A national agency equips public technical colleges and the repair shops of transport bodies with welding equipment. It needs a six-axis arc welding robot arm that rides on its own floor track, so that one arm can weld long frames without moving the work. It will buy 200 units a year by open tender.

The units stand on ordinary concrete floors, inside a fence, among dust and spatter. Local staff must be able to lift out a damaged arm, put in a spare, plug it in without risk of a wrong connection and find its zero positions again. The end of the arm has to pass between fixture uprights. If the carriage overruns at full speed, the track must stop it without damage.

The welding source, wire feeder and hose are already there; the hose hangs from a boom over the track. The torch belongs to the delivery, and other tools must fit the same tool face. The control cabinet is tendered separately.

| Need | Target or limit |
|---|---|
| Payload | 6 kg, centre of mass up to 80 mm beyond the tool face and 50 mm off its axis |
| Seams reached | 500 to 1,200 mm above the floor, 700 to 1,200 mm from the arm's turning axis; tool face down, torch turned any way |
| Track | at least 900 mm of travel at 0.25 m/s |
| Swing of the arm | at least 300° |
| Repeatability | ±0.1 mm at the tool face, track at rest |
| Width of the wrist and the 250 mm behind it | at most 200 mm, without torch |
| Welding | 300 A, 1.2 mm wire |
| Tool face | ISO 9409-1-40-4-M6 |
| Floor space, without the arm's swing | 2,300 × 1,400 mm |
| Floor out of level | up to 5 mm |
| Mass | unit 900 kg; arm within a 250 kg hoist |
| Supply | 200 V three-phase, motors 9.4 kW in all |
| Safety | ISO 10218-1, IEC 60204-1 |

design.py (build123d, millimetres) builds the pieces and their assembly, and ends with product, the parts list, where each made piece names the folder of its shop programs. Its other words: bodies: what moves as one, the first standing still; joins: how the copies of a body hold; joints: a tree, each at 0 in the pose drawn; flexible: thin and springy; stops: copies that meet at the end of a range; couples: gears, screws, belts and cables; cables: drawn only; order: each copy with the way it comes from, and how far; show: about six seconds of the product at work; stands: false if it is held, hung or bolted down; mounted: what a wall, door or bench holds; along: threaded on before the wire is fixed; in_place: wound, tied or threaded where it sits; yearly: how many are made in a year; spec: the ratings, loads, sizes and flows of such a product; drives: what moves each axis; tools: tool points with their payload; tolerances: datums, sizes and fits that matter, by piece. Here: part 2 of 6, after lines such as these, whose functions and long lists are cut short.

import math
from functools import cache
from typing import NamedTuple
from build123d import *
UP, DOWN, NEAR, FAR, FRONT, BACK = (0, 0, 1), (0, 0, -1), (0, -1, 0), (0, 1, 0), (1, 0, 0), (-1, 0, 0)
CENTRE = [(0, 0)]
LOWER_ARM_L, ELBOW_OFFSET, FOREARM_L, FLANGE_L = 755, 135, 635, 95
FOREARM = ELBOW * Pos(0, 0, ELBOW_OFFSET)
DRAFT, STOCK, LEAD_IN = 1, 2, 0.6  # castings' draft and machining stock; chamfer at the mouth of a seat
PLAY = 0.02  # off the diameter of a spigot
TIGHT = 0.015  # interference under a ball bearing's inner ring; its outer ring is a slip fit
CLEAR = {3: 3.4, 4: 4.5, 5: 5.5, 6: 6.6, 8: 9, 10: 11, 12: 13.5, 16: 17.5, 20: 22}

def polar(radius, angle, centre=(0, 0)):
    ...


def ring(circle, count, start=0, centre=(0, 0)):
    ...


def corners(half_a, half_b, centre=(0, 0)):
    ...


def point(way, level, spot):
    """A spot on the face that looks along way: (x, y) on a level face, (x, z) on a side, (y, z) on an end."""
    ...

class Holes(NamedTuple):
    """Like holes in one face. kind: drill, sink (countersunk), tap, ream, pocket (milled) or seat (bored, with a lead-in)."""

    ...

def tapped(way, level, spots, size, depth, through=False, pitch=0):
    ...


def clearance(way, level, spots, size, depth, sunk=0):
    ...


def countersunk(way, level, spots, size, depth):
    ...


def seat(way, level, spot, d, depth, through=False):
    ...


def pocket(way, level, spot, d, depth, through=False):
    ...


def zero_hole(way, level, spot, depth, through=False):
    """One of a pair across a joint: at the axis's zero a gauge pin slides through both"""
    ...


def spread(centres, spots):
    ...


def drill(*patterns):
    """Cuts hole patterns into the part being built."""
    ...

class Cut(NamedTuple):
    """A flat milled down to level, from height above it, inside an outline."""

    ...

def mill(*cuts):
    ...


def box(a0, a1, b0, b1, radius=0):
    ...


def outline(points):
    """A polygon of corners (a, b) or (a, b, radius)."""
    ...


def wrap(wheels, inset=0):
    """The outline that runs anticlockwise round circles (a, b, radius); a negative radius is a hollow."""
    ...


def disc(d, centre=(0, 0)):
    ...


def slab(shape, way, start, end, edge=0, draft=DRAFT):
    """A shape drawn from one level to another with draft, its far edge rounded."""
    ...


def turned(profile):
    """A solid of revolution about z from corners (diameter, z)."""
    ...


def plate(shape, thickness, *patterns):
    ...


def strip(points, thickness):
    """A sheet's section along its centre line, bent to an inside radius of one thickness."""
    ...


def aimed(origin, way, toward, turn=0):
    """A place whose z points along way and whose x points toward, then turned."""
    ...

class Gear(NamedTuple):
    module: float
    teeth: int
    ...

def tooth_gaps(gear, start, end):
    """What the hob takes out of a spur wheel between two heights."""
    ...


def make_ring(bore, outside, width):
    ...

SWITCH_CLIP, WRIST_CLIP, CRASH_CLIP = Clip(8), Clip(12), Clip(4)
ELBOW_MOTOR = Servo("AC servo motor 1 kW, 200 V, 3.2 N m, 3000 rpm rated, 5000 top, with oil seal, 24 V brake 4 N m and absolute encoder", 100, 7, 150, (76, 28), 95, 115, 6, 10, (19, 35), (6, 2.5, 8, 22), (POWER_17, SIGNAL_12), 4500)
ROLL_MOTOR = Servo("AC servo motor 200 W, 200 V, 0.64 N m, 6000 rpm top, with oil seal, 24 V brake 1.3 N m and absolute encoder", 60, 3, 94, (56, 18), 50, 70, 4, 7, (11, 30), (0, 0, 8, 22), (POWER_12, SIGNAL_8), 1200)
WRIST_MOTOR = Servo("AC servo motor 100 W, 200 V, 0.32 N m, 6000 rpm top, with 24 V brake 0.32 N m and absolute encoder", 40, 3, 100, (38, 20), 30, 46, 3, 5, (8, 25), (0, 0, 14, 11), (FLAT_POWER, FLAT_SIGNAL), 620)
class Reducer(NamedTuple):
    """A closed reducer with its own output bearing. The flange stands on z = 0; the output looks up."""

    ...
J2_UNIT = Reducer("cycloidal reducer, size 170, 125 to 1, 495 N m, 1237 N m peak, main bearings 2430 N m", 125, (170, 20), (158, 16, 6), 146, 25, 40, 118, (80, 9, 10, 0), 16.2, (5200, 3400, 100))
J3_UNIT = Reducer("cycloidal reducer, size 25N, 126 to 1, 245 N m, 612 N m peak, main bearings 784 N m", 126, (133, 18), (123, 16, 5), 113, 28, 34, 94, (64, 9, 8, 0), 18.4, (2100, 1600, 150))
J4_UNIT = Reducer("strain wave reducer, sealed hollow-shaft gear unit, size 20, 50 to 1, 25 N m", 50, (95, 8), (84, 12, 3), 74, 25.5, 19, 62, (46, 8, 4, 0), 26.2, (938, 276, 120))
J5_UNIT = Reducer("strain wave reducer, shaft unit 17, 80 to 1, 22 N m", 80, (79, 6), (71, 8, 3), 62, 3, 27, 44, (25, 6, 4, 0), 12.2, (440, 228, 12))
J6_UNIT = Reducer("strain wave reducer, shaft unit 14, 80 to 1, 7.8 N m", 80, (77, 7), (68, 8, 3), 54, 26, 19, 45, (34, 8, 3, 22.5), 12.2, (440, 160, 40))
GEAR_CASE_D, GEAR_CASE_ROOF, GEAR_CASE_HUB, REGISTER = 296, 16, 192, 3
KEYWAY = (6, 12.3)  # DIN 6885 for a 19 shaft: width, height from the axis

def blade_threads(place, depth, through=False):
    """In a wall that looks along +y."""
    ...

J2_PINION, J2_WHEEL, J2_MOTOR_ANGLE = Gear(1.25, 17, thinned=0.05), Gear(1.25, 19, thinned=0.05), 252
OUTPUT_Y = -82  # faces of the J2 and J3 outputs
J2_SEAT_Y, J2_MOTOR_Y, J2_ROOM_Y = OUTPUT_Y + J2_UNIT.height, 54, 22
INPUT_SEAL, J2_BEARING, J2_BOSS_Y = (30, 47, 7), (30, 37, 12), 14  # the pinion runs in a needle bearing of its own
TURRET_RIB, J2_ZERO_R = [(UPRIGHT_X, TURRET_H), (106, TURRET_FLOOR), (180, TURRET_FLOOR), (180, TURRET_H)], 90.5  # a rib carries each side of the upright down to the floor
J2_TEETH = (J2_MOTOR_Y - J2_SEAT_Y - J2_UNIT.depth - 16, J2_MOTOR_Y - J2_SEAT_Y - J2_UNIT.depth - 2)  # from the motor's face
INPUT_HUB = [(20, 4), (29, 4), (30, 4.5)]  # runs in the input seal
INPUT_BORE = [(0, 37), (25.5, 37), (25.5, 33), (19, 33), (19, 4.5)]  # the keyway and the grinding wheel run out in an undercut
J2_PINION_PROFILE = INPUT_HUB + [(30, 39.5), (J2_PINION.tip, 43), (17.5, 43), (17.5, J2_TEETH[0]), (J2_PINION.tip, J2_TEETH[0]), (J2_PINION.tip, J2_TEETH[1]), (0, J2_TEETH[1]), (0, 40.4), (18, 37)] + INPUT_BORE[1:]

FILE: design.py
INPUT_KEYWAY = Cut(UP, 4, box(0, KEYWAY[1], -KEYWAY[0] / 2, KEYWAY[0] / 2), 30)
INPUT_THREAD = tapped(BACK, -15, [(0, 10)], 5, 7, True)


def make_j2_pinion():
    with BuildPart() as pinion:
        add(turned(J2_PINION_PROFILE))
        add(tooth_gaps(J2_PINION, *J2_TEETH), mode=Mode.SUBTRACT)
        mill(INPUT_KEYWAY)
        drill(INPUT_THREAD)
    return pinion.part


def make_j2_centre_gear():
    low, high = (z + J2_SEAT_Y - J2_MOTOR_Y for z in (J2_TEETH[0] + 0.5, J2_TEETH[1] - 0.5))
    with BuildPart() as gear:
        add(turned([(0, low), (J2_WHEEL.tip, low), (J2_WHEEL.tip, high), (16, high), (16, 4), (0, 4)]))
        add(tooth_gaps(J2_WHEEL, low, high), mode=Mode.SUBTRACT)
    return gear.part


def make_j3_input_gear():
    """Comes with the reducer as a toothed blank; its bore, keyway and thread are ordered to suit the motor."""
    with BuildPart() as gear:
        add(turned(INPUT_HUB + [(30, 38), (27, 40), (12, 40), (12, 58), (18, 58), (18, 74), (0, 74)] + INPUT_BORE))
        add(tooth_gaps(Gear(1, 16), 58, 74), mode=Mode.SUBTRACT)
        mill(INPUT_KEYWAY)
        drill(INPUT_THREAD)
    return gear.part


# ---------------------------------------------------------------- lower arm
ARM_HALF, ARM_BOW, ARM_KINK, ARM_FOOT_R, ARM_WALL = 65, 43, 232, 72, 7
ARM_FAR, ARM_PARTING, ARM_ENDS, ARM_NEAR = -80, -125, -166, -180  # faces along y
ARM_SHAPE = [(0, 0, ARM_FOOT_R), (ARM_HALF - ARM_BOW + 40, ARM_KINK + 4, -40), (ARM_HALF - ARM_BOW + 40, LOWER_ARM_L - ARM_KINK - 4, -40), (0, LOWER_ARM_L, ARM_HALF),
             (-ARM_BOW, LOWER_ARM_L - ARM_KINK, ARM_HALF), (-ARM_BOW, ARM_KINK, ARM_HALF)]
ARM_BEND = math.degrees(math.atan2(ARM_BOW, ARM_KINK))
ARM_FACET = (225, 15, 31)  # the three-cornered blend above the shoulder's cover: its crease from J2, skew, length
J3 = (0, LOWER_ARM_L)
ARM_COVER_T, ARM_COVER_Y, ARM_HUB_Y = 4, ARM_ENDS - 1, OUTPUT_Y - 16
CLAMP_RING_T, J3_ZERO_R = 5, 72


class ArmEnd(NamedTuple):
    """One end of the lower arm. Its cover is drawn about the joint, with +y along the arm."""

    centre: tuple
    turn: float
    unit: Reducer
    radius: float  # of the cover
    length: float
    half: float  # at its square end
    window: float
    pin: tuple  # clocks the arm on the output: diameter, length
    zero: float  # from the joint, along z

    def spot(self, a, b):
        return tuple(Vector(*self.centre) + Vector(a, b).rotate(Axis.Z, self.turn))[:2]

    @property
    def cover(self):
        return [(0, 0, self.radius), (self.half - 10, self.length - 10, 10), (10 - self.half, self.length - 10, 10)]

    @property
    def screws(self):
        rim = self.radius - 6
        return [(0, -rim)] + [(side * a, b) for a, b in ((rim, 0), ((rim + self.half - 6) / 2, self.length / 2), (self.half - 10, self.length - 10)) for side in (-1, 1)]

    def laid(self, wheels):
        return [(*self.spot(a, b), r) for a, b, r in wheels]

    @property
    def opening(self):
        return self.laid([(0, 0, self.window), (0, self.length - 60, self.window - 9)])

    @property
    def cover_seat(self):
        return Cut(NEAR, ARM_COVER_Y, [self.spot(a, b) for a, b, _ in box(-80, 80, -80, self.length + 2)])

    @property
    def cover_threads(self):
        return tapped(NEAR, ARM_COVER_Y, [self.spot(*s) for s in self.screws], 4, ARM_WALL + 1, True)

    @property
    def cover_holes(self):
        return countersunk(UP, ARM_COVER_T, self.screws, 4, ARM_COVER_T)

    @property
    def register(self):
        return seat(FAR, OUTPUT_Y + REGISTER, self.centre, self.unit.output, REGISTER)

    @property
    def spot_face(self):
        return pocket(NEAR, ARM_HUB_Y - STOCK, self.centre, 2 * self.window - 1, STOCK)

    @property
    def bolts(self):
        return clearance(NEAR, ARM_HUB_Y, self.unit.output_spots(self.centre), self.unit.threads[2], OUTPUT_Y - ARM_HUB_Y)

    @property
    def hub_holes(self):
        """For the pin, the grease outlet's plug and the zero gauge."""
        return [Holes(FAR, OUTPUT_Y, [self.unit.pin_spot(self.centre)], self.pin[0], self.pin[1] / 2 + 1, "ream"), Holes(FAR, OUTPUT_Y, [self.centre], 18, OUTPUT_Y - ARM_HUB_Y, through=True),
                zero_hole(FAR, ARM_FAR, (0, self.centre[1] + self.zero), ARM_FAR - ARM_HUB_Y + STOCK, True)]

    @property
    def ring(self):
        """Spreads the full preload of the 12.9 screws over the aluminium"""
        return disc(self.spot_face.d - 1) - disc(self.unit.threads[0] - 2.4 * self.unit.threads[2])

    @property
    def ring_holes(self):
        return clearance(UP, CLAMP_RING_T, self.unit.output_spots(), self.unit.threads[2], CLAMP_RING_T)


SHOULDER_END = ArmEnd((0, 0), ARM_BEND, J2_UNIT, 61, 205, 54, 49.5, (8, 18), J2_ZERO_R)
ELBOW_END = ArmEnd(J3, 180 - ARM_BEND, J3_UNIT, 55, 212, 54, 41, (6, 16), -J3_ZERO_R)
ARM_PADS = Cut(FAR, OUTPUT_Y + REGISTER, box(-70, 70, -70, LOWER_ARM_L + 70))
ARM_CABLE_HOLES = Holes(FAR, ARM_FAR, [(-40, 235), (-40, 470)], 40, ARM_WALL, "pocket", True)  # pass the trunks' plugs
ARM_BLADES = [aimed(point(FAR, ARM_FAR, spot), FAR, toward) for spot, toward in zip(ARM_CABLE_HOLES.spots, (UP, DOWN))]
ARM_BLADE_THREADS = [blade_threads(place, ARM_WALL, True) for place in ARM_BLADES]
ARM_VENTS = Holes(FAR, ARM_FAR, [end.spot(a, 145) for end in (SHOULDER_END, ELBOW_END) for a in (-20, 20)], 7, ARM_WALL, through=True)
ARM_EARTH_FACE = pocket(NEAR, ARM_HUB_Y - STOCK, SHOULDER_END.spot(0, 122), 26, STOCK)  # on a boss inside, bare of paint
ARM_EARTH_THREAD = tapped(NEAR, ARM_HUB_Y, ARM_EARTH_FACE.spots, 6, 11)
ARM_WEBS, ARM_WEB_T = [[(0, 0, 20), (0, J2_ZERO_R, 12), (*ARM_EARTH_FACE.spots[0], 15)], [(*J3, 16), (0, LOWER_ARM_L - J3_ZERO_R, 12)]], 16  # the hubs feed the bosses through these as they freeze
ARM_BACK = -ARM_BOW - ARM_HALF
ARM_GATE = Cut(NEAR, ARM_PARTING + 1, box(ARM_BACK - 21.5, ARM_BACK + 0.5, 330, 425, 10.5), 22)  # the casting's gate is milled off


def arm_near_half(wall, edge):
    """The near half of the lower arm, which steps down to a cover at each end; with a wall, the room inside it."""
    low, high = -ARM_ENDS - wall, -ARM_NEAR - wall + 0.5

    def behind(ramp):
        return wall * math.tan(math.atan2(high - low, ramp) / 2)

    with BuildPart() as half:
        add(slab(wrap(ARM_SHAPE, wall), FAR, ARM_PARTING, ARM_NEAR + wall, edge))
        for end, ramp in ((SHOULDER_END, 4), (ELBOW_END, 23)):
            start = end.length + 4 + behind(ramp)
            with BuildSketch(Plane(point(FAR, 0, end.spot(-100, 0)), x_dir=point(FAR, 0, polar(1, end.turn + 90)), y_dir=NEAR)):
                add(outline([(-100, low - edge), (start, low - edge), (start, low), (start + ramp, high), (-100, high)]))
            extrude(amount=300, both=True, mode=Mode.SUBTRACT)
        crease, skew, ramp = ARM_FACET
        with BuildSketch(Plane(point(FAR, 0, SHOULDER_END.spot(0, crease + behind(ramp))), x_dir=point(FAR, 0, polar(1, ARM_BEND + 90 - skew)), y_dir=NEAR)):
            add(outline([(-2 * ramp, low), (-ramp, low), (1, high), (-2 * ramp, high)]))
        extrude(amount=100, both=True, mode=Mode.SUBTRACT)
        add(slab(wrap(ARM_SHAPE, wall), FAR, ARM_PARTING, ARM_ENDS + wall, edge))
    return half.part


@cache
def lower_arm_pattern():
    with BuildPart() as arm:
        add(arm_near_half(0, 9))
        add(slab(wrap(ARM_SHAPE), FAR, ARM_PARTING, ARM_FAR, 9))
        for end in (SHOULDER_END, ELBOW_END):
            add(slab(wrap(end.laid(end.cover)), FAR, ARM_ENDS + 1, ARM_COVER_Y - STOCK))
            add(slab(disc(end.unit.output + 14, end.centre), FAR, ARM_FAR - 6, OUTPUT_Y + REGISTER + STOCK))
    return arm.part


@cache
def lower_arm_core():
    with BuildPart() as core:
        add(slab(wrap(ARM_SHAPE, ARM_WALL), FAR, ARM_PARTING, ARM_FAR - ARM_WALL, 5))
        add(arm_near_half(ARM_WALL, 3))
        for end in (SHOULDER_END, ELBOW_END):
            add(slab(disc(end.unit.output + 16, end.centre), FAR, ARM_FAR, ARM_HUB_Y - STOCK, 3), mode=Mode.SUBTRACT)
            add(slab(wrap(end.opening), FAR, ARM_ENDS + ARM_WALL + 1, ARM_COVER_Y - STOCK, 0, 0))
        for spot, d in ((ARM_EARTH_FACE.spots[0], 22), *((end.hub_holes[2].spots[0], 16) for end in (SHOULDER_END, ELBOW_END))):
            add(slab(disc(d, spot), FAR, ARM_FAR, ARM_HUB_Y - STOCK), mode=Mode.SUBTRACT)
        for web in ARM_WEBS:
            add(slab(wrap(web), FAR, ARM_FAR, ARM_FAR - ARM_WEB_T, 2), mode=Mode.SUBTRACT)
    return core.part


def make_lower_arm():
    with BuildPart() as arm:
        add(lower_arm_pattern())
        add(lower_arm_core(), mode=Mode.SUBTRACT)
        mill(ARM_PADS, ARM_GATE)
        for end in (SHOULDER_END, ELBOW_END):
            mill(end.cover_seat)
            drill(end.register, end.spot_face, end.bolts, *end.hub_holes, end.cover_threads)
        drill(ARM_CABLE_HOLES, *ARM_BLADE_THREADS, ARM_VENTS, ARM_EARTH_FACE, ARM_EARTH_THREAD)
    return arm.part


def make_j2_clamp_ring():
    return plate(SHOULDER_END.ring, CLAMP_RING_T, SHOULDER_END.ring_holes)


def make_j3_clamp_ring():
    return plate(ELBOW_END.ring, CLAMP_RING_T, ELBOW_END.ring_holes)


def make_shoulder_cover():
    return plate(wrap(SHOULDER_END.cover), ARM_COVER_T, SHOULDER_END.cover_holes)


def make_upper_cover():
    return plate(wrap(ELBOW_END.cover), ARM_COVER_T, ELBOW_END.cover_holes)


# ---------------------------------------------------------------- elbow, J3 and J4
ELBOW_R, ELBOW_TOP, ELBOW_BACK, ELBOW_NOSE = 77, 203, -67, 170
ELBOW_WALL, ELBOW_LID_Y, ELBOW_LID_T, ELBOW_TRAY_Y = (-62, -44), -72, 3, -50  # faces along y
J3_SEAT_Y, J3_MOTOR_Y, J3_ROOM_Y = OUTPUT_Y + J3_UNIT.height, 22, -4
J4_PINION, J4_WHEEL = Gear(1, 26, thinned=0.08), Gear(1, 52, thinned=0.08)
J4_AXIS = (0, ELBOW_OFFSET)
J4_MOTOR_AT, J4_MOTOR_X, J4_CASE_R = (J4_PINION.radius + J4_WHEEL.radius, ELBOW_OFFSET), 80, 61
ELBOW_FRAME = [(-64, 200, 9), (-64, 150, 9), (57, 71, 20), (167, 71, 9), (167, 200, 9)]
ELBOW_LID = [(-50, 187, 6), (-50, 154, 6), (70, 85, 12), (146, 83, 6), (146, 187, 6)]
ELBOW_TRAY = [(-38, 169, 6), (78, 103, 10), (127, 102, 8), (127, 169, 8)]
ELBOW_LID_SPOTS = [(-39, 177), (48, 177), (136, 177), (136, 135), (136, 93), (78, 94), (28, 119), (-12, 143)]
ELBOW_JUNCTION_AT, ELBOW_JUNCTION_D, ELBOW_JUNCTION_EARS = (50, 144), 40, ring(52, 2, 135)
J4_ROOM_X, J4_TUBE_SEAL, J4_TURN_X = 126, (20, 30, 7), 99  # a wall with a seal parts the gears' grease from the pocket where the wrist's leads turn into their tube
ELBOW_LID_SEAT = Cut(NEAR, ELBOW_LID_Y, box(-70, 175, 65, 205))
ELBOW_FACE = Cut(FRONT, ELBOW_NOSE, box(-70, 65, 60, 210))
J3_PAD = Cut(FAR, J3_MOTOR_Y, box(-85, 85, -85, 72))
J4_PAD = Cut(BACK, J4_MOTOR_X, box(0, 82, 90, 180, 9))
J3_RECESS = pocket(NEAR, ELBOW_WALL[0], (0, 0), J3_UNIT.flange[0] + 1, J3_SEAT_Y - ELBOW_WALL[0])
J3_BORE = Holes(NEAR, J3_SEAT_Y, CENTRE, J3_UNIT.body, J3_UNIT.depth + 2, "seat")  # centres the input gear's mesh, so it is gauged and circled out to H7
J3_THREADS = tapped(NEAR, J3_SEAT_Y, J3_UNIT.flange_spots(), 5, 14)
J3_CARRIER_SEAT = seat(NEAR, J3_ROOM_Y, (0, 0), 98, 12)
J3_PILOT = seat(FAR, J3_MOTOR_Y, (0, 0), ELBOW_MOTOR.pilot, J3_MOTOR_Y - J3_ROOM_Y - J3_CARRIER_SEAT.depth, True)  # bored through from the reducer's side, in one set-up with its seat
J3_MOTOR_THREADS = tapped(FAR, J3_MOTOR_Y, ELBOW_MOTOR.spots((0, 0)), 6, 14)
J3_GREASE = tapped(DOWN, 1 - ELBOW_R, [(0, J3_ROOM_Y - 7)], 10, 26, True, 1)
J4_BORE = seat(FRONT, ELBOW_NOSE, J4_AXIS, J4_UNIT.body, J4_UNIT.depth + 1.5)
J4_THREADS = tapped(FRONT, ELBOW_NOSE, J4_UNIT.flange_spots(J4_AXIS), 3, 9)
BARREL_SPOTS = ring(106, 6, 0)
BARREL_THREADS = tapped(FRONT, ELBOW_NOSE, [(a, b + ELBOW_OFFSET) for a, b in BARREL_SPOTS], 5, 12)
J4_PILOT = seat(BACK, J4_MOTOR_X, J4_MOTOR_AT, ROLL_MOTOR.pilot, REGISTER)
J4_POCKET = pocket(BACK, J4_MOTOR_X + REGISTER, J4_MOTOR_AT, J4_PINION.tip + 4, 60.5)
J4_MOTOR_THREADS = tapped(BACK, J4_MOTOR_X, ROLL_MOTOR.spots(J4_MOTOR_AT), 4, 10)
ELBOW_LID_THREADS = tapped(NEAR, ELBOW_LID_Y, ELBOW_LID_SPOTS, 4, 9)
ELBOW_JUNCTION_HOLE = pocket(NEAR, ELBOW_TRAY_Y - 3, ELBOW_JUNCTION_AT, ELBOW_JUNCTION_D + 0.5, ELBOW_WALL[1] - ELBOW_TRAY_Y + 3, True)
ELBOW_JUNCTION_HOLES = clearance(NEAR, ELBOW_TRAY_Y, spread([ELBOW_JUNCTION_AT], ELBOW_JUNCTION_EARS), 3, ELBOW_WALL[1] - ELBOW_TRAY_Y)
ELBOW_CABLE_HOLE = pocket(NEAR, ELBOW_TRAY_Y, (J4_TURN_X, ELBOW_OFFSET), 24, 12 - ELBOW_TRAY_Y)
ELBOW_GRIP_SEAT = pocket(NEAR, ELBOW_TRAY_Y, ELBOW_CABLE_HOLE.spots[0], 26, 20)  # a slit rubber grommet in it squeezes the wrist's five leads
ELBOW_GRIP = (WRIST_CLIP.bore, ELBOW_GRIP_SEAT.d + 0.6, 16)
BUSH_BORE, BUSH_L, BUSH_FLANGE, BUSH_MOUTH_R = 16, 8, 2, 2.5  # stands still behind the seal, and keeps the leads off the mouth of the turning tube
J4_SEAL_SEAT = seat(FRONT, J4_ROOM_X, J4_AXIS, J4_TUBE_SEAL[1], J4_TUBE_SEAL[2] + BUSH_FLANGE)
J4_TUBE_HOLE = Holes(FRONT, J4_ROOM_X - J4_SEAL_SEAT.depth, [J4_AXIS], 22, J4_ROOM_X - J4_SEAL_SEAT.depth - J4_TURN_X)
J4_GREASE = [tapped(way, ELBOW_OFFSET + way[2] * (J4_CASE_R + 0.5), [(J4_ROOM_X + 8, -8)], 10, 30, True, 1) for way in (DOWN, UP)]  # inlet and outlet
ELBOW_ZERO = zero_hole(NEAR, ELBOW_WALL[0], (0, -J3_ZERO_R), 10)
EYE_BOLT, EYE_BOLT_AT, EYE_BOLT_Z = (12, 20.5), (108, -8), ELBOW_OFFSET + J4_CASE_R - 1  # lifts the whole arm: at zero it stands nearly over the centre of mass
EYE_BOLT_SEAT = pocket(UP, EYE_BOLT_Z + 3, EYE_BOLT_AT, 32, 3)
EYE_BOLT_THREAD = tapped(UP, EYE_BOLT_Z, [EYE_BOLT_AT], EYE_BOLT[0], 24)
ELBOW_BLADE = aimed((-39, ELBOW_WALL[1], 150), FAR, UP)
ELBOW_BLADE_THREADS = blade_threads(ELBOW_BLADE, 10)
ELBOW_EARTH_THREAD = tapped(FAR, ELBOW_WALL[1], [(-30, 100)], 6, 11)
FEEDER_THREADS = [tapped(UP, z, [(x, -51) for x in xs], 6, depth) for z, xs, depth in ((231, (50, 68), 12), (224, (-50, -16), 17))]  # for the wire feeder
ELBOW_LID_HOLES = countersunk(UP, ELBOW_LID_T, ELBOW_LID_SPOTS, 4, ELBOW_LID_T)


@cache
def elbow_pattern():
    near, parting = ELBOW_WALL
    nose, low = ELBOW_NOSE + STOCK + 1, ELBOW_OFFSET - 68
    wall = [(0, 0, ELBOW_R), (118, low - 30, -30), (nose - 8, low + 8, 8), (nose - 8, ELBOW_TOP - 8, 8), (ELBOW_BACK + 8, ELBOW_TOP - 8, 8), (ELBOW_BACK - 60, 75, -60)]
    with BuildPart() as elbow:
        with BuildSketch(Plane.YZ.offset(J4_MOTOR_X + 2)):  # the J4 gear case
            with BuildLine():
                half = J4_CASE_R + 1
                Polyline((0, ELBOW_OFFSET - J4_CASE_R), (parting, ELBOW_OFFSET - half), (parting, ELBOW_OFFSET + half), (0, ELBOW_OFFSET + J4_CASE_R))
                ThreePointArc((0, ELBOW_OFFSET + J4_CASE_R), (J4_CASE_R, ELBOW_OFFSET), (0, ELBOW_OFFSET - J4_CASE_R))
            make_face()
        extrude(amount=nose - J4_MOTOR_X - 2, dir=FRONT)
        fillet(elbow.faces().sort_by(Axis.X)[0].edges().sort_by(Axis.Y)[1:], 11)
        add(slab(outline(box(J4_MOTOR_X + 2, nose, 0, 300)), FAR, parting, 70), mode=Mode.INTERSECT)
        add(slab(outline(box(J4_MOTOR_X - STOCK - 1, J4_MOTOR_X + 18, ELBOW_OFFSET - 33, ELBOW_OFFSET + 33, 3)), FAR, parting, J4_MOTOR_AT[0] + 31, 2))
        add(slab(wrap(wall), FAR, parting, near, 6))
        add(slab(outline(ELBOW_FRAME), FAR, near + 8, ELBOW_LID_Y - STOCK, 7))
        for lug in ([(ELBOW_BACK + 0.5, 190), (0, 190), (0, 224, 2), (ELBOW_BACK + 0.5, 217, 2)], box(40, 78, 190, 231, 2)):  # the wire feeder's lugs
            add(slab(outline(lug), FAR, parting, near + 4))
        add(slab(wrap([(0, 0, ELBOW_R - 1), (60, 58, 11), (-56, 58, 11)]), FAR, parting, J3_MOTOR_Y + STOCK, 5))
        add(slab(outline([(-32, 64), (70, 35), (92, 60, 6), (92, 116)]), FAR, parting, parting + 14))  # rib between the two bosses
        add(slab(outline(ELBOW_TRAY), FAR, ELBOW_LID_Y - STOCK, ELBOW_TRAY_Y, 3, 2), mode=Mode.SUBTRACT)
    return elbow.part


def elbow_cores():
    """The rooms of the J3 reducer and of the J4 gears."""
    with BuildPart() as j3:
        add(slab(disc(J3_UNIT.body - 3 * STOCK), FAR, ELBOW_WALL[0], J3_ROOM_Y, 2.5))
        add(slab(disc(J3_RECESS.d - 3 * STOCK), FAR, ELBOW_WALL[0], J3_SEAT_Y - STOCK))
    return j3.part, slab(disc(J4_UNIT.body - 2 * STOCK, J4_AXIS), FRONT, ELBOW_NOSE + STOCK + 1, J4_ROOM_X, 2, 0)


def make_elbow():
    with BuildPart() as elbow:
        add(elbow_pattern())
        add(elbow_cores(), mode=Mode.SUBTRACT)
        mill(ELBOW_LID_SEAT, ELBOW_FACE, J3_PAD, J4_PAD)
        drill(J3_RECESS, J3_BORE, J3_THREADS, J3_CARRIER_SEAT, J3_PILOT, J3_MOTOR_THREADS, J3_GREASE, J4_BORE, J4_THREADS, BARREL_THREADS, J4_PILOT, J4_POCKET, J4_MOTOR_THREADS,
              ELBOW_LID_THREADS, ELBOW_JUNCTION_HOLE, ELBOW_JUNCTION_HOLES, ELBOW_CABLE_HOLE, ELBOW_GRIP_SEAT, J4_SEAL_SEAT, J4_TUBE_HOLE, *J4_GREASE, ELBOW_ZERO, *FEEDER_THREADS,
              ELBOW_BLADE_THREADS, ELBOW_EARTH_THREAD, EYE_BOLT_SEAT, EYE_BOLT_THREAD)
    return elbow.part


CARRIER_D, CARRIER_T, CARRIER_LIP = J3_CARRIER_SEAT.d + 0.07, J3_CARRIER_SEAT.depth, (38, 3)  # holds the J3 input seal; pressed in with sealant
SEAL_CARRIER = [(CARRIER_LIP[0], 0), (CARRIER_D, 0), (CARRIER_D, CARRIER_T - 1), (CARRIER_D - 1, CARRIER_T), (INPUT_SEAL[1] + 1, CARRIER_T), (INPUT_SEAL[1], CARRIER_T - 1), (INPUT_SEAL[1], CARRIER_LIP[1]), CARRIER_LIP]


def make_seal_carrier():
    return turned(SEAL_CARRIER)


def make_eye_bolt():
    """DIN 580."""
    d, length = EYE_BOLT
    with BuildPart() as bolt:
        add(turned([(0, -length), (d - 1.2, -length), (d, 0.6 - length), (d, 0), (30, 0), (30, 8), (0, 8)]))
        with Locations((0, 0, 27)):
            Torus(20.5, 5.5, rotation=(0, 90, 0))
    return bolt.part


def make_elbow_cover():
    return plate(outline(ELBOW_LID), ELBOW_LID_T, ELBOW_LID_HOLES)


ELBOW_JUNCTION_THREADS, ELBOW_JUNCTION_Z = tapped(UP, 0, ELBOW_JUNCTION_EARS, 3, 6, True), (-32, 2)


def make_elbow_junction():
    """It lies on the far side of the wall; only the wrist's leads pass the hole."""
    with BuildPart() as block:
        with BuildSketch():
            SlotCenterToCenter(math.dist(*ELBOW_JUNCTION_EARS), 8, rotation=135)
        extrude(amount=-ELBOW_JUNCTION_THREADS.depth)
        add(turned([(d, z) for d, zs in ((0, ELBOW_JUNCTION_Z[::-1]), (ELBOW_JUNCTION_D, ELBOW_JUNCTION_Z)) for z in zs]))
        drill(ELBOW_JUNCTION_THREADS)
    return block.part


J4_INPUT_END, J4_INPUT_D, J4_INPUT_SPOTS = -31.5, 34, ring(27.5, 6)
J4_INPUT_THREADS = tapped(DOWN, J4_INPUT_END, J4_INPUT_SPOTS, 3, 5.5, True)
J4_WHEEL_PROFILE = [(22, 0), (J4_WHEEL.tip, 0), (J4_WHEEL.tip, 10), (J4_INPUT_D + 1, 10), (J4_INPUT_D, 9.5), (J4_INPUT_D, 7), (22, 7)]
J4_WHEEL_HOLES = clearance(DOWN, 0, J4_INPUT_SPOTS, 3, 7)
J4_TEETH = (50.5, 62.5)  # from the motor's face
J4_PINION_PROFILE = [(12, 4), (21, 4), (22, 4.5), (22, J4_TEETH[0]), (J4_PINION.tip, J4_TEETH[0]), (J4_PINION.tip, J4_TEETH[1]), (0, J4_TEETH[1]), (0, 33), (11, 33), (11, 4.5)]
J4_PINION_THREADS = tapped(FRONT, 11, [(0, 13), (0, 24)], 4, 7, True)


def make_j4_input():
    step = -J4_UNIT.depth - 0.4
    with BuildPart() as shaft:
        add(turned([(21, J4_INPUT_END), (J4_INPUT_D - PLAY, J4_INPUT_END), (J4_INPUT_D - PLAY, step), (26, step), (26, J4_UNIT.height - 1), (21, J4_UNIT.height - 1)]))
        drill(J4_INPUT_THREADS)
    return shaft.part


def make_j4_wheel():
    with BuildPart() as wheel:
        add(turned(J4_WHEEL_PROFILE))
        add(tooth_gaps(J4_WHEEL, 0, 10), mode=Mode.SUBTRACT)
        drill(J4_WHEEL_HOLES)
    return wheel.part


def make_j4_pinion():
    with BuildPart() as pinion:
        add(turned(J4_PINION_PROFILE))
        add(tooth_gaps(J4_PINION, *J4_TEETH), mode=Mode.SUBTRACT)
        drill(J4_PINION_THREADS)
    return pinion.part


# The barrel, the hollow shaft and their bearing are measured from the elbow's face.
BARREL_D, BARREL_L, BARREL_NOSE_R, NECK_X = 134, 105, 12, 277
J4_BEARING, J4_BEARING_Z, J4_SEAL = (60, 78, 10), 81, (60, 80, 8)
BARREL_PILOT, BARREL_BORE = J4_UNIT.flange[0] + 0.1, J4_BEARING[1] + PLAY  # the bearing floats in the bore, and centres the barrel before its screws are tightened
BARREL = [(BARREL_PILOT + 1, 0), (BARREL_D - 4, 0), (BARREL_D, 2), (BARREL_D, BARREL_L, BARREL_NOSE_R), (82, BARREL_L), (J4_SEAL[1], BARREL_L - 1), (J4_SEAL[1], BARREL_L - 9), (BARREL_BORE, BARREL_L - 10),
          (BARREL_BORE, J4_BEARING_Z - 6), (92, J4_BEARING_Z - 12), (92, 9), (BARREL_PILOT, 9), (BARREL_PILOT, 0.5)]
BARREL_HOLES = clearance(UP, BARREL_L, BARREL_SPOTS, 5, BARREL_L, 65)
COLLAR_D, COLLAR_Z = 32, J4_UNIT.height + 2  # the cable tube's collar is shut in between shaft and reducer
SHAFT_END, SHAFT_FLANGE, SHAFT_NECK, SHAFT_BORE = NECK_X + REGISTER - ELBOW_NOSE, J4_UNIT.height + 9, (38, 74), 26
HOLLOW_SHAFT = [(J4_UNIT.output + 1, J4_UNIT.height - REGISTER), (68, J4_UNIT.height - REGISTER), (68, SHAFT_FLANGE), (68, SHAFT_NECK[1]), (68, J4_BEARING_Z - 2), (65, J4_BEARING_Z - 2), (65, J4_BEARING_Z),
                (J4_BEARING[0] + TIGHT, J4_BEARING_Z), (J4_BEARING[0] + TIGHT, SHAFT_END - 1.5), (J4_BEARING[0] - 2, SHAFT_END), (SHAFT_BORE + 2, SHAFT_END), (SHAFT_BORE, SHAFT_END - 1),
                (SHAFT_BORE, COLLAR_Z + 0.1), (COLLAR_D + 1, COLLAR_Z + 0.1), (COLLAR_D + 1, J4_UNIT.height), (J4_UNIT.output, J4_UNIT.height), (J4_UNIT.output, J4_UNIT.height - REGISTER + 0.5)]
CIRCLIP, CIRCLIP_SLOT = (57, 2, 7.4, 5.8), 2.15  # DIN 471 for a 60 shaft: groove, thickness, lug, back
CIRCLIP_Z = J4_BEARING_Z + J4_BEARING[2]
SHAFT_BOLTS = clearance(UP, SHAFT_FLANGE, J4_UNIT.output_spots(), 4, SHAFT_FLANGE - J4_UNIT.height)
SHAFT_ACCESS = Holes(UP, SHAFT_END, J4_UNIT.output_spots(), 7.5, SHAFT_END - SHAFT_NECK[1], through=True)
(NECK_PIN_SPOT, *NECK_SPOTS), SMALL_PIN = ring(46, 8, 22.5), (6, 12)
SHAFT_THREADS = tapped(UP, SHAFT_END, NECK_SPOTS, 5, 12)
SHAFT_PIN_HOLE = Holes(UP, SHAFT_END, [NECK_PIN_SPOT], SMALL_PIN[0], SMALL_PIN[1] / 2 + 1, "ream")
SHAFT_ZERO = zero_hole(NEAR, -34, (0, SHAFT_FLANGE - 4.5), 6)
BARREL_ZERO = [zero_hole(NEAR, -BARREL_D / 2, SHAFT_ZERO.spots[0], 22, True), tapped(NEAR, -BARREL_D / 2, SHAFT_ZERO.spots, 5, 8)]  # a screw shuts it
J4_TUBE_END, J4_TUBE_HEAD, J4_TUBE_FIT = J4_ROOM_X - ELBOW_NOSE - J4_TUBE_SEAL[2] + 1, (J4_UNIT.height, J4_UNIT.height + 21), SHAFT_BORE + 0.04

J4_TUBE = [(18, J4_TUBE_END), (19, J4_TUBE_END), (J4_TUBE_SEAL[0], J4_TUBE_END + 2), (J4_TUBE_SEAL[0], J4_TUBE_HEAD[0]), (COLLAR_D, J4_TUBE_HEAD[0]), (COLLAR_D, COLLAR_Z), (J4_TUBE_FIT, COLLAR_Z),
           (J4_TUBE_FIT, J4_TUBE_HEAD[1] - 1.5), (25, J4_TUBE_HEAD[1]), (21, J4_TUBE_HEAD[1]), (17, J4_TUBE_HEAD[1] - 3), (17, J4_TUBE_END + 1)]


def make_barrel():
    with BuildPart() as barrel:
        add(turned(BARREL))
        drill(BARREL_HOLES, *BARREL_ZERO)
    return barrel.part


def make_hollow_shaft():
    with BuildPart() as shaft:
        add(turned(HOLLOW_SHAFT))
        add(turned([(SHAFT_NECK[0], SHAFT_FLANGE), (70, SHAFT_FLANGE), (70, SHAFT_NECK[1]), (SHAFT_NECK[0], SHAFT_NECK[1])]), mode=Mode.SUBTRACT)
        add(Pos(0, 0, CIRCLIP_Z) * make_ring(CIRCLIP[0], 70, CIRCLIP_SLOT), mode=Mode.SUBTRACT)
        drill(SHAFT_BOLTS, SHAFT_ACCESS, SHAFT_THREADS, SHAFT_PIN_HOLE, SHAFT_ZERO)
    return shaft.part


def make_j4_cable_tube():
    return turned(J4_TUBE)


CABLE_BUSH = [(BUSH_BORE, 0), (J4_SEAL_SEAT.d - 0.2, 0), (J4_SEAL_SEAT.d - 0.2, BUSH_FLANGE), (J4_TUBE_HOLE.d - 0.2, BUSH_FLANGE), (J4_TUBE_HOLE.d - 0.2, BUSH_L), (BUSH_BORE, BUSH_L, BUSH_MOUTH_R)]


def make_cable_bush():
    return turned(CABLE_BUSH)


# ---------------------------------------------------------------- forearm and its belt drives
BELT_PITCH, BELT_W, BELT_BACK, BELT_LAND = 3, 9, 0.8, 0.38  # HTD 3M
BELT_TOOTH = [(-1.1, 0), (-0.85, 0.55), (-0.35, 1.14), (0.35, 1.14), (0.85, 0.55), (1.1, 0)]
PULLEY_Y, PULLEY_FLANGE, PULLEY_FACE, PULLEY_L, PULLEY_SCREW_Z, WRIST_SHAFT = 60.5, 1.2, 10.3, 18.2, 15.5, 8
PULLEY_THREAD = tapped(FRONT, 8, [(0, PULLEY_SCREW_Z)], 3, 4.5, True)


class BeltDrive(NamedTuple):
    """A motor that lies across the forearm, and its belt to the J5 axis. side is -1 for near, 1 for far."""

    side: int
    teeth: tuple  # motor, shaft
    length: int

    @property
    def way(self):
        return (0, self.side, 0)

    @property
    def radii(self):
        return [n * BELT_PITCH / math.tau for n in self.teeth]

    @property
    def centres(self):
        (a, b), free = self.radii, self.length - BELT_PITCH * sum(self.teeth) / 2
        return (free + math.sqrt(free**2 - 8 * (a - b) ** 2)) / 4

    @property
    def x(self):
        return FOREARM_L - self.centres

    @property
    def slant(self):
        return math.asin((self.radii[0] - self.radii[1]) / self.centres)

    @property
    def run(self):
        return self.centres * math.cos(self.slant)

    def on_belt(self, s, h):
        """The point s along the belt, clockwise from the top of the motor's pulley, and h outside the pitch line."""
        (a, b), slant = self.radii, self.slant
        laps = ((a, 0, math.pi / 2 - slant, b, self.centres, math.pi - 2 * slant), (b, self.centres, slant - math.pi / 2, a, 0, math.pi + 2 * slant))
        for radius, x, angle, next_radius, next_x, wrapped in laps:
            if s < self.run:
                return x + (radius + h) * math.cos(angle) + s * math.sin(angle), (radius + h) * math.sin(angle) - s * math.cos(angle)
            s -= self.run
            if s < next_radius * wrapped:
                return polar(next_radius + h, math.degrees(angle - s / next_radius), (next_x, 0))
            s -= next_radius * wrapped

    def place(self, x, y, turn=0):
        return FOREARM * aimed((x, self.side * y, 0), self.way, FRONT, turn)

    @property
    def turns(self):
        """The angles at which the two pulleys' grooves take the belt's teeth."""
        steps = (BELT_PITCH / 2, (self.run - BELT_PITCH / 2) % BELT_PITCH)
        return [90 + math.degrees(step / radius - self.slant) for step, radius in zip(steps, self.radii)]

    @property
    def recess(self):
        half = [(30, 35, 6.5), (-30, 35, 6.5), (-30, 14, 1), (-40, 14, 6.5)]  # with a bay for the plate's ear
        return Cut(self.way, self.side * MOTOR_SEAT_Y, [(self.x + a, side * b, r) for side in (1, -1) for a, b, r in half[::side]], FOREARM_HALF - MOTOR_SEAT_Y)

    @property
    def window(self):
        shape = [(-23, -22, 3.5), (27, -22, 3.5), (27, 22, 3.5), (10.5, 22, 1), (10.5, 34.5, 3.5), (-10.5, 34.5, 3.5), (-10.5, 22, 1), (-23, 22, 3.5)]
        return Cut(self.way, self.side * (ROOM_HALF[0] - 1), [(self.x + a, b, r) for a, b, r in shape], MOTOR_SEAT_Y - ROOM_HALF[0] + 1)

    @property
    def hatch(self):
        """Under the belt cover: a key reaches the neck's screws through it"""
        return Cut(self.way, self.side * (ROOM_HALF[0] - 1), box(346, 378, -18, 18, 6.5), FOREARM_HALF - ROOM_HALF[0] + 1)

    @property
    def plate_threads(self):
        return tapped(self.way, self.side * MOTOR_SEAT_Y, corners(*MOTOR_PLATE_SLOTS, (self.x, 0)), 4, MOTOR_SEAT_Y - ROOM_HALF[0], True)

    @property
    def cover_threads(self):
        return tapped(self.way, self.side * FOREARM_HALF, BELT_COVER_SPOTS[:4], 3, FOREARM_HALF - ROOM_HALF[0], True)

    @property
    def face(self):
        return Cut(self.way, self.side * FOREARM_HALF, box(FOREARM_X - 8, FOREARM_L + 50, -50, 50))


J5_BELT, J6_BELT = BeltDrive(-1, (24, 24), 501), BeltDrive(1, (30, 20), 411)
FOREARM_X, FOREARM_R, FOREARM_HALF, NECK_D, NECK_WALL = 325, 47, 60, 82, 18
NECK_CREASES = (3, 62)  # where the edges of a corner meet the round neck: each side runs out as a three-cornered facet
ROOM_X, ROOM_HALF, FORK_X, FORK_HALF, ROOM_WINDOW = (335, 520), (48, 41), 528, 45, 58
NECK_ROOM = [(NECK_X + NECK_WALL + STOCK, 33, 33, 26), (FOREARM_X, 46, 39, 10), (ROOM_X[0] + 5, 46, 39, 10)]  # follows the outside from round to square: x, half width, half height, corner
MOTOR_SEAT_Y, MOTOR_PLATE, MOTOR_PLATE_T, MOTOR_PLATE_SLOTS = 54, box(-27, 23, -33.5, 33.5, 6), 3, (15, 28)
BELT_SLACK, BELT_TAKE_UP = 6, 2  # a motor slides toward the wrist until its belt passes the pulleys' flanges, and back to tighten it
J5 = (FOREARM_L, 0)
J5_OUTPUT_Y = -30
J5_SEAT_Y = J5_OUTPUT_Y - J5_UNIT.height
J5_BEARING, J5_BEARING_Y, RETAINER_Y, RETAINER_SPOTS = (50, 65, 7), 46.5, 54, ring(72, 4, 45)
BELT_COVER_SPOTS = [(x, side * 23.5) for x in (386, 501, 621) for side in (-1, 1)] + [(659.5, 0)]
WRIST_COVER_SPOTS = [(x - FOREARM_L, z) for x, z in BELT_COVER_SPOTS[4:]]
FORK_LID_SPOTS = corners(29, 29)
NECK_FACE = Cut(BACK, NECK_X, box(-48, 48, -48, 48))
NECK_REGISTER = seat(BACK, NECK_X, (0, 0), J4_BEARING[0] + 2 * PLAY, REGISTER)
NECK_HOLES = clearance(BACK, NECK_X + REGISTER, NECK_SPOTS, 5, NECK_WALL - REGISTER)
NECK_BORE = pocket(BACK, NECK_X + REGISTER, (0, 0), 34, NECK_WALL, True)
NECK_SPOT_FACE = pocket(FRONT, NECK_X + NECK_WALL + 2 * STOCK, (0, 0), 57, 2 * STOCK)  # under the screws' heads, cut from behind through the bore
NECK_PIN_HOLE = Holes(BACK, NECK_X + REGISTER, [NECK_PIN_SPOT], SMALL_PIN[0], SMALL_PIN[1] / 2 + 1, "ream")
J5_ZERO = (-33, -33)
FOREARM_ZERO = zero_hole(FAR, FOREARM_HALF, spread([J5], [J5_ZERO])[0], FOREARM_HALF - FORK_HALF, True)
J5_RECESS = pocket(NEAR, -FOREARM_HALF, J5, J5_UNIT.flange[0] + 1, FOREARM_HALF + J5_SEAT_Y + J5_UNIT.flange[1])
J5_BORE = seat(NEAR, J5_SEAT_Y + J5_UNIT.flange[1], J5, J5_UNIT.body, -FORK_HALF - J5_SEAT_Y - J5_UNIT.flange[1], True)
J5_THREADS = tapped(NEAR, J5_BORE.level, J5_UNIT.flange_spots(J5), 3, J5_BORE.depth, True)
RETAINER_RECESS = pocket(FAR, FOREARM_HALF, J5, 84, FOREARM_HALF - RETAINER_Y)
J5_BEARING_SEAT = seat(FAR, RETAINER_Y, J5, J5_BEARING[1] + PLAY, RETAINER_Y - FORK_HALF, True)  # the outer ring floats: the reducer alone locates the wrist along J5
RETAINER_THREADS = tapped(FAR, RETAINER_Y, [(FOREARM_L + a, b) for a, b in RETAINER_SPOTS], 3, RETAINER_Y - FORK_HALF, True)
FORK_LID_THREADS = tapped(FRONT, FORK_X, FORK_LID_SPOTS, 3, FORK_X - ROOM_X[1], True)
FOREARM_EARTH_THREAD = tapped(FAR, FOREARM_HALF, [(416, 0)], 6, FOREARM_HALF - ROOM_HALF[0], True)  # under the belt cover


@cache
def forearm_pattern():
    side = FOREARM_HALF + STOCK
    half = [(side, 0), (side - 0.2, FOREARM_R - 5), (side - 4.5, FOREARM_R - 0.5), (0, FOREARM_R + 0.5)]
    half += [(-y, z) for y, z in half[-2::-1]]
    section = half[1:-1] + [(y, -z) for y, z in half[-2:0:-1]]
    angles = [half_turn + angle for half_turn in (0, 180) for angle in (*NECK_CREASES, 90, *(180 - crease for crease in NECK_CREASES[::-1]))]
    with BuildPart() as forearm:
        with BuildSketch(Plane.YZ.offset(NECK_X - STOCK)):  # round at the barrel, square at the covers
            with BuildLine():
                for a, b in zip(angles, angles[1:] + angles[:1]):
                    CenterArc((0, 0), NECK_D / 2, a, (b - a) % 360)
            make_face()
        with BuildSketch(Plane.YZ.offset(FOREARM_X)):
            add(outline(section))
        loft(ruled=True)
        extrude(Plane.YZ.offset(FOREARM_X) * outline(section), FOREARM_L - FOREARM_X, dir=FRONT)
        revolve(Plane.YZ.offset(FOREARM_L) * outline([(side - 0.2, 0)] + half[1:-1] + [(0.2 - side, 0)]), Axis((FOREARM_L, 0, 0), FAR), 180)
    return forearm.part


@cache
def forearm_core():
    with BuildPart() as core:
        loft([Plane.YZ.offset(x) * outline(box(-y, y, -z, z, corner)) for x, y, z, corner in NECK_ROOM], ruled=True)
        fillet(core.faces().sort_by(Axis.X)[0].edges(), 3)
        add(Plane.YZ.location * turned([(0, NECK_X - 5), (30, NECK_X - 5), (30, ROOM_X[0] + 1), (ROOM_WINDOW, ROOM_X[0] + 1), (ROOM_WINDOW, FORK_X + 1), (0, FORK_X + 1)]))
        add(slab(outline(box(*ROOM_X, -ROOM_HALF[1], ROOM_HALF[1], 4)), FAR, -ROOM_HALF[0], ROOM_HALF[0], 0, 0))
        extrude(Pos(0, 0, -FOREARM_R - 5) * outline(box(FORK_X, FOREARM_L + FOREARM_R + 10, -FORK_HALF, FORK_HALF, 4)), 2 * FOREARM_R + 10, dir=UP)
    return core.part


def make_forearm():
    with BuildPart() as forearm:
        add(forearm_pattern())
        add(forearm_core(), mode=Mode.SUBTRACT)
        for drive in (J5_BELT, J6_BELT):
            mill(drive.face, drive.recess, drive.window, drive.hatch)
            drill(drive.plate_threads, drive.cover_threads)
        mill(NECK_FACE)
        drill(NECK_REGISTER, NECK_BORE, NECK_SPOT_FACE, NECK_HOLES, NECK_PIN_HOLE, J5_RECESS, J5_BORE, J5_THREADS, RETAINER_RECESS, J5_BEARING_SEAT, RETAINER_THREADS, FORK_LID_THREADS, FOREARM_ZERO,
              FOREARM_EARTH_THREAD)
    return forearm.part


FORK_LID, FORK_LID_T = box(-38, 38, -38, 38, 8), 2
FORK_LID_HOLES = clearance(UP, FORK_LID_T, FORK_LID_SPOTS, 3, FORK_LID_T)
FORK_LID_CLIP_HOLE = clearance(UP, FORK_LID_T, [(WRIST_CLIP.reach, 0)], 4, FORK_LID_T)  # a clip inside anchors the wrist's leads


def make_fork_lid():
    return plate(outline(FORK_LID), FORK_LID_T, FORK_LID_HOLES, FORK_LID_CLIP_HOLE)


BELT_COVER_H, BELT_COVER_WALL, BELT_COVER_FOOT, BELT_COVER_TOP, NAME_PAD = 25, 4, (334, 43.5), (368, 29), box(526, 614, -16, 16, 2)
BELT_COVER_HOLES = countersunk(UP, BELT_COVER_H, BELT_COVER_SPOTS, 3, BELT_COVER_H)


def belt_cover_section(height, inset):
    start, half = (a + (b - a) * height / BELT_COVER_H for a, b in zip(BELT_COVER_FOOT, BELT_COVER_TOP))
    start, half = start + 1.7 * inset, half - 1.2 * inset
    return Pos(0, 0, height) * wrap([(*J5, half), (start + 3, half - 3, 3), (start + 3, 3 - half, 3)])


@cache
def belt_cover_pattern():
    with BuildPart() as cover:
        loft([belt_cover_section(0, 0), belt_cover_section(BELT_COVER_H, 0)])
        add(slab(outline(NAME_PAD), UP, BELT_COVER_H, BELT_COVER_H + 1.5, draft=5))
    return cover.part


@cache
def belt_cover_core():
    roof = BELT_COVER_H - BELT_COVER_WALL
    with BuildPart() as core:
        loft([belt_cover_section(0, BELT_COVER_WALL), belt_cover_section(roof, BELT_COVER_WALL)])
        for x, y in BELT_COVER_SPOTS:  # each screw's boss is webbed to the wall
            add(slab(wrap([(x, y, 3.6), (x + 25 * (y == 0), 2 * y, 3.6)]), UP, 0, roof, draft=-2), mode=Mode.SUBTRACT)
    return core.part


def make_belt_cover():
    with BuildPart() as cover:
        add(belt_cover_pattern())
        add(belt_cover_core(), mode=Mode.SUBTRACT)
        drill(BELT_COVER_HOLES)
    return cover.part


MOTOR_PLATE_THREADS = tapped(UP, MOTOR_PLATE_T, WRIST_MOTOR.spots((0, 0)), 3, MOTOR_PLATE_T, True)
EAR_X, EAR_H, EAR_W = -35, 21, 12  # a spring balance in the ear's hole pulls the belt tight with 60 N
EAR_SECTION = [(MOTOR_PLATE[0][0], MOTOR_PLATE_T / 2), (EAR_X, MOTOR_PLATE_T / 2), (EAR_X, EAR_H)]
EAR_HOLE = Holes(FRONT, EAR_X + MOTOR_PLATE_T / 2, [(0, 14)], 4, MOTOR_PLATE_T, through=True)


def motor_plate_shape():
    with BuildSketch() as shape:
        add(outline(MOTOR_PLATE))
        Circle(WRIST_MOTOR.pilot / 2 + 0.1, mode=Mode.SUBTRACT)
        with Locations(*corners(*MOTOR_PLATE_SLOTS, ((BELT_TAKE_UP - BELT_SLACK) / 2, 0))):
            SlotCenterToCenter(BELT_SLACK + BELT_TAKE_UP, CLEAR[4], mode=Mode.SUBTRACT)
    return shape.sketch


def make_motor_plate():
    with BuildPart() as motor_plate:
        extrude(motor_plate_shape(), MOTOR_PLATE_T, dir=UP)
        extrude(Plane.XZ * strip(EAR_SECTION, MOTOR_PLATE_T), EAR_W / 2, both=True)
        drill(MOTOR_PLATE_THREADS, EAR_HOLE)
    return motor_plate.part


@cache
def make_pulley(teeth):
    radius, top = teeth * BELT_PITCH / math.tau - BELT_LAND - 0.01, PULLEY_FLANGE + PULLEY_FACE
    with BuildPart() as pulley:
        add(turned([(WRIST_SHAFT, 0), (2 * radius + 4, 0), (2 * radius + 4, PULLEY_FLANGE), (2 * radius, PULLEY_FLANGE), (2 * radius, top), (2 * radius + 4, top), (2 * radius + 4, top + PULLEY_FLANGE),
                    (16, top + PULLEY_FLANGE), (16, PULLEY_L), (WRIST_SHAFT, PULLEY_L)]))
        with BuildSketch(Plane.XY.offset(PULLEY_FLANGE)):
            with PolarLocations(radius, teeth):
                SlotOverall(2.6, 2.1)
        extrude(amount=PULLEY_FACE, mode=Mode.SUBTRACT)
        drill(PULLEY_THREAD)
    return pulley.part


def make_belt(drive):
    teeth = [drive.on_belt((k + 0.5) * BELT_PITCH + s, -BELT_LAND - h) for k in range(drive.length // BELT_PITCH) for s, h in BELT_TOOTH]
    with BuildPart() as belt:
        with BuildSketch():
            add(wrap([(x, 0, r + BELT_BACK) for x, r in zip((0, drive.centres), drive.radii)]))
            add(Face(Wire.make_polygon(teeth[::-1])), mode=Mode.SUBTRACT)
        extrude(amount=BELT_W / 2, both=True)
    return belt.part


# ---------------------------------------------------------------- wrist, J5 and J6
WRIST_R, WRIST_HALF, WRIST_D, WRIST_STEP_Z, J6_SEAT_Z, WRIST_END_Z, CHAMBER_D = 40, 43, 85, -44, -61, -87, 34
CARTRIDGE_SPOTS, CARTRIDGE_Y, SMALL_BEARING = ring(41, 4, 45), 24, (8, 16, 5)  # 688 with contact seals, which keep the gears' grease from the belt
MITRE, MITRE_BACK = Gear(1, 20), 21  # from the apex
SHIM = (8, 14, 0.5)  # DIN 988, behind each mitre gear: chosen from 0.1 to 1.0 by the measured depth of its seat, for 0.05 to 0.12 of backlash
MITRE_SHOULDER = MITRE_BACK + SHIM[2]
CHAMBER_Y, J5_RING, J5_PIN_SPOT = -20, (14, CHAMBER_D - 0.6, 3), polar(16, 90)  # the ring spreads 7 kN from each 12.9 screw over the chamber's floor
WRIST_SIDES = [Cut(way, way[1] * WRIST_HALF, box(-45, 45, -50, 45)) for way in (NEAR, FAR)]
WRIST_SOLE = Cut(DOWN, J6_SEAT_Z, box(-45, 45, -45, 45))
WRIST_RECESS = pocket(NEAR, -WRIST_HALF, (0, 0), J5_UNIT.body + 2, WRIST_HALF + J5_OUTPUT_Y - REGISTER)
WRIST_REGISTER = seat(NEAR, J5_OUTPUT_Y - REGISTER, (0, 0), J5_UNIT.output, REGISTER)
WRIST_CHAMBER = seat(FAR, WRIST_HALF, (0, 0), CHAMBER_D, WRIST_HALF - CHAMBER_Y)
WRIST_BOLTS = clearance(FAR, CHAMBER_Y, J5_UNIT.output_spots(), 4, CHAMBER_Y - J5_OUTPUT_Y)
WRIST_PIN_HOLE = Holes(NEAR, J5_OUTPUT_Y, [J5_PIN_SPOT], SMALL_PIN[0], SMALL_PIN[1] / 2 + 0.5, "ream")
CARTRIDGE_THREADS = tapped(FAR, WRIST_HALF, CARTRIDGE_SPOTS, 3, 8)
J6_BORE = seat(DOWN, J6_SEAT_Z, (0, 0), J6_UNIT.body, J6_UNIT.depth + 1)
J6_SHAFT_HOLE = pocket(DOWN, J6_SEAT_Z + J6_BORE.depth, (0, 0), 24, 23, True)
J6_THREADS = tapped(DOWN, J6_SEAT_Z, J6_UNIT.flange_spots(), 3, 9)
WRIST_GREASE = [tapped(way, way[0] * WRIST_R, [(0, -7)], 10, 27, True, 1) for way in (FRONT, BACK)]  # inlet and outlet of the mitre gears' chamber
WRIST_ZERO = zero_hole(FAR, WRIST_HALF, J5_ZERO, 8)


@cache
def wrist_pattern():
    side = WRIST_HALF + STOCK + 0.7
    with BuildPart() as wrist:
        with BuildSketch(Plane.XZ):
            Circle(WRIST_R)
            add(outline([(-WRIST_R, 0), (-WRIST_R, WRIST_STEP_Z - 1, 4), (0, WRIST_STEP_Z - 2), (WRIST_R, WRIST_STEP_Z - 1, 4), (WRIST_R, 0)]))
        extrude(amount=side + 1, both=True)
        extrude(Pos(0, 0, -60) * outline([(-41, 0.8 - side), (0, -side), (41, 0.8 - side), (41, side - 0.8), (0, side), (-41, side - 0.8)]), 120, dir=UP, mode=Mode.INTERSECT)
        add(turned([(0, J6_SEAT_Z - STOCK), (WRIST_D, J6_SEAT_Z - STOCK), (WRIST_D, WRIST_STEP_Z, 1.5), (0, WRIST_STEP_Z + 4)]))
    return wrist.part


def make_wrist():
    """Holds the mitre gears' grease; its faces toward both reducers and the cartridge are sealed with liquid gasket."""
    with BuildPart() as wrist:
        add(wrist_pattern())
        mill(*WRIST_SIDES, WRIST_SOLE)
        drill(WRIST_RECESS, WRIST_REGISTER, WRIST_CHAMBER, WRIST_BOLTS, WRIST_PIN_HOLE, CARTRIDGE_THREADS, J6_BORE, J6_SHAFT_HOLE, J6_THREADS, *WRIST_GREASE, WRIST_ZERO)
    return wrist.part


J5_COVER_THREADS = tapped(DOWN, -J5_UNIT.depth, WRIST_COVER_SPOTS, 3, 7)
J5_OUTPUT_PIN_HOLE = Holes(UP, J5_UNIT.height, [(J5_PIN_SPOT[0], -J5_PIN_SPOT[1])], SMALL_PIN[0], SMALL_PIN[1] / 2 + 1)
J5_RING_HOLES = clearance(UP, J5_RING[2], J5_UNIT.output_spots(), 4, J5_RING[2])


def make_j5_clamp_ring():
    return plate(disc(J5_RING[1]) - disc(J5_RING[0]), J5_RING[2], J5_RING_HOLES)


def make_wrist_input(shoulder, end):
    """The input shaft of a wrist reducer, with a flat for its set screw."""
    with BuildPart() as shaft:
        add(turned([(0, end), (WRIST_SHAFT - 1, end), (WRIST_SHAFT - PLAY / 2, end + 0.5), (WRIST_SHAFT - PLAY / 2, shoulder), (12, shoulder), (12, 1.9), (0, 1.9)]))
        mill(Cut(FRONT, WRIST_SHAFT / 2 - 0.5, box(-5, 5, end, shoulder - 1)))
    return shaft.part


# Cartridge, retainer and cross shaft are measured along the J5 axis from the wrist's centre.
CARTRIDGE_END = J5_BEARING_Y + J5_BEARING[2]
CARTRIDGE_BORE, CARTRIDGE_JOURNAL = SMALL_BEARING[1] + PLAY / 2, J5_BEARING[0] + TIGHT
BEARING_GAP, END_PLAY = (CARTRIDGE_Y + SMALL_BEARING[2], CARTRIDGE_END - SMALL_BEARING[2]), 0.06  # a sleeve keeps the inner rings further apart than the cartridge's shoulders
CARTRIDGE = [(SMALL_BEARING[1] + 1, CARTRIDGE_Y), (CHAMBER_D - 1, CARTRIDGE_Y), (CHAMBER_D - PLAY, CARTRIDGE_Y + 0.5), (CHAMBER_D - PLAY, WRIST_HALF), (54, WRIST_HALF), (54, J5_BEARING_Y), (CARTRIDGE_JOURNAL, J5_BEARING_Y),
             (CARTRIDGE_JOURNAL, CARTRIDGE_END - 0.5), (J5_BEARING[0] - 1, CARTRIDGE_END), (SMALL_BEARING[1] + 1, CARTRIDGE_END), (CARTRIDGE_BORE, CARTRIDGE_END - 0.5), (CARTRIDGE_BORE, BEARING_GAP[1] - END_PLAY),
             (14, BEARING_GAP[1] - END_PLAY), (14, BEARING_GAP[0]), (CARTRIDGE_BORE, BEARING_GAP[0]), (CARTRIDGE_BORE, CARTRIDGE_Y + 0.5)]
CARTRIDGE_HOLES = clearance(UP, CARTRIDGE_END, CARTRIDGE_SPOTS, 3, CARTRIDGE_END - WRIST_HALF, 4.5)
RETAINER = [(14, RETAINER_Y + 0.5), (J5_BEARING[1] + 1, RETAINER_Y + 0.5), (J5_BEARING[1] + 1, RETAINER_Y), (83.5, RETAINER_Y), (83.5, FOREARM_HALF), (14, FOREARM_HALF)]  # stands 1 clear of the bearing
RETAINER_HOLES = countersunk(UP, FOREARM_HALF, RETAINER_SPOTS, 3, FOREARM_HALF - RETAINER_Y)
RETAINER_COVER_THREADS = tapped(UP, FOREARM_HALF, WRIST_COVER_SPOTS, 3, FOREARM_HALF - RETAINER_Y - 0.5, True)
CROSS_SHAFT_ENDS, CROSS_COLLAR = (7, 79), 10.5
CROSS_JOURNAL, CROSS_RELIEF = WRIST_SHAFT + 0.004, (WRIST_SHAFT - 0.4, BEARING_GAP[0] + 1, BEARING_GAP[1] - 1)  # two ground k5 seats, and a relief between them
CROSS_SHAFT = [(0, CROSS_SHAFT_ENDS[0]), (WRIST_SHAFT - 1, CROSS_SHAFT_ENDS[0]), (WRIST_SHAFT - PLAY / 2, CROSS_SHAFT_ENDS[0] + 0.5), (WRIST_SHAFT - PLAY / 2, MITRE_SHOULDER), (CROSS_COLLAR, MITRE_SHOULDER),
               (CROSS_COLLAR, CARTRIDGE_Y), (CROSS_JOURNAL, CARTRIDGE_Y), (CROSS_JOURNAL, CARTRIDGE_END), (WRIST_SHAFT - PLAY / 2, CARTRIDGE_END + 1), (WRIST_SHAFT - PLAY / 2, CROSS_SHAFT_ENDS[1] - 0.5),
               (WRIST_SHAFT - 1, CROSS_SHAFT_ENDS[1]), (0, CROSS_SHAFT_ENDS[1])]
CROSS_SHAFT_FLATS = [Cut(FRONT, WRIST_SHAFT / 2 - 0.5, box(-6, 6, *span)) for span in ((CROSS_SHAFT_ENDS[0] - 1, MITRE_BACK - 1), (CROSS_SHAFT_ENDS[1] - 9, CROSS_SHAFT_ENDS[1] + 1))]
SPACER = (WRIST_SHAFT + 0.2, CROSS_COLLAR, PULLEY_Y - CARTRIDGE_END)
BEARING_SLEEVE = (*SPACER[:2], BEARING_GAP[1] - BEARING_GAP[0])
MITRE_THREAD = tapped(FRONT, 8, [(0, 17)], 4, 4.6, True)


def make_cartridge():
    with BuildPart() as cartridge:
        add(turned(CARTRIDGE))
        drill(CARTRIDGE_HOLES)
    return cartridge.part


def make_retainer():
    with BuildPart() as retainer:
        add(turned(RETAINER))
        drill(RETAINER_HOLES, RETAINER_COVER_THREADS)
    return retainer.part
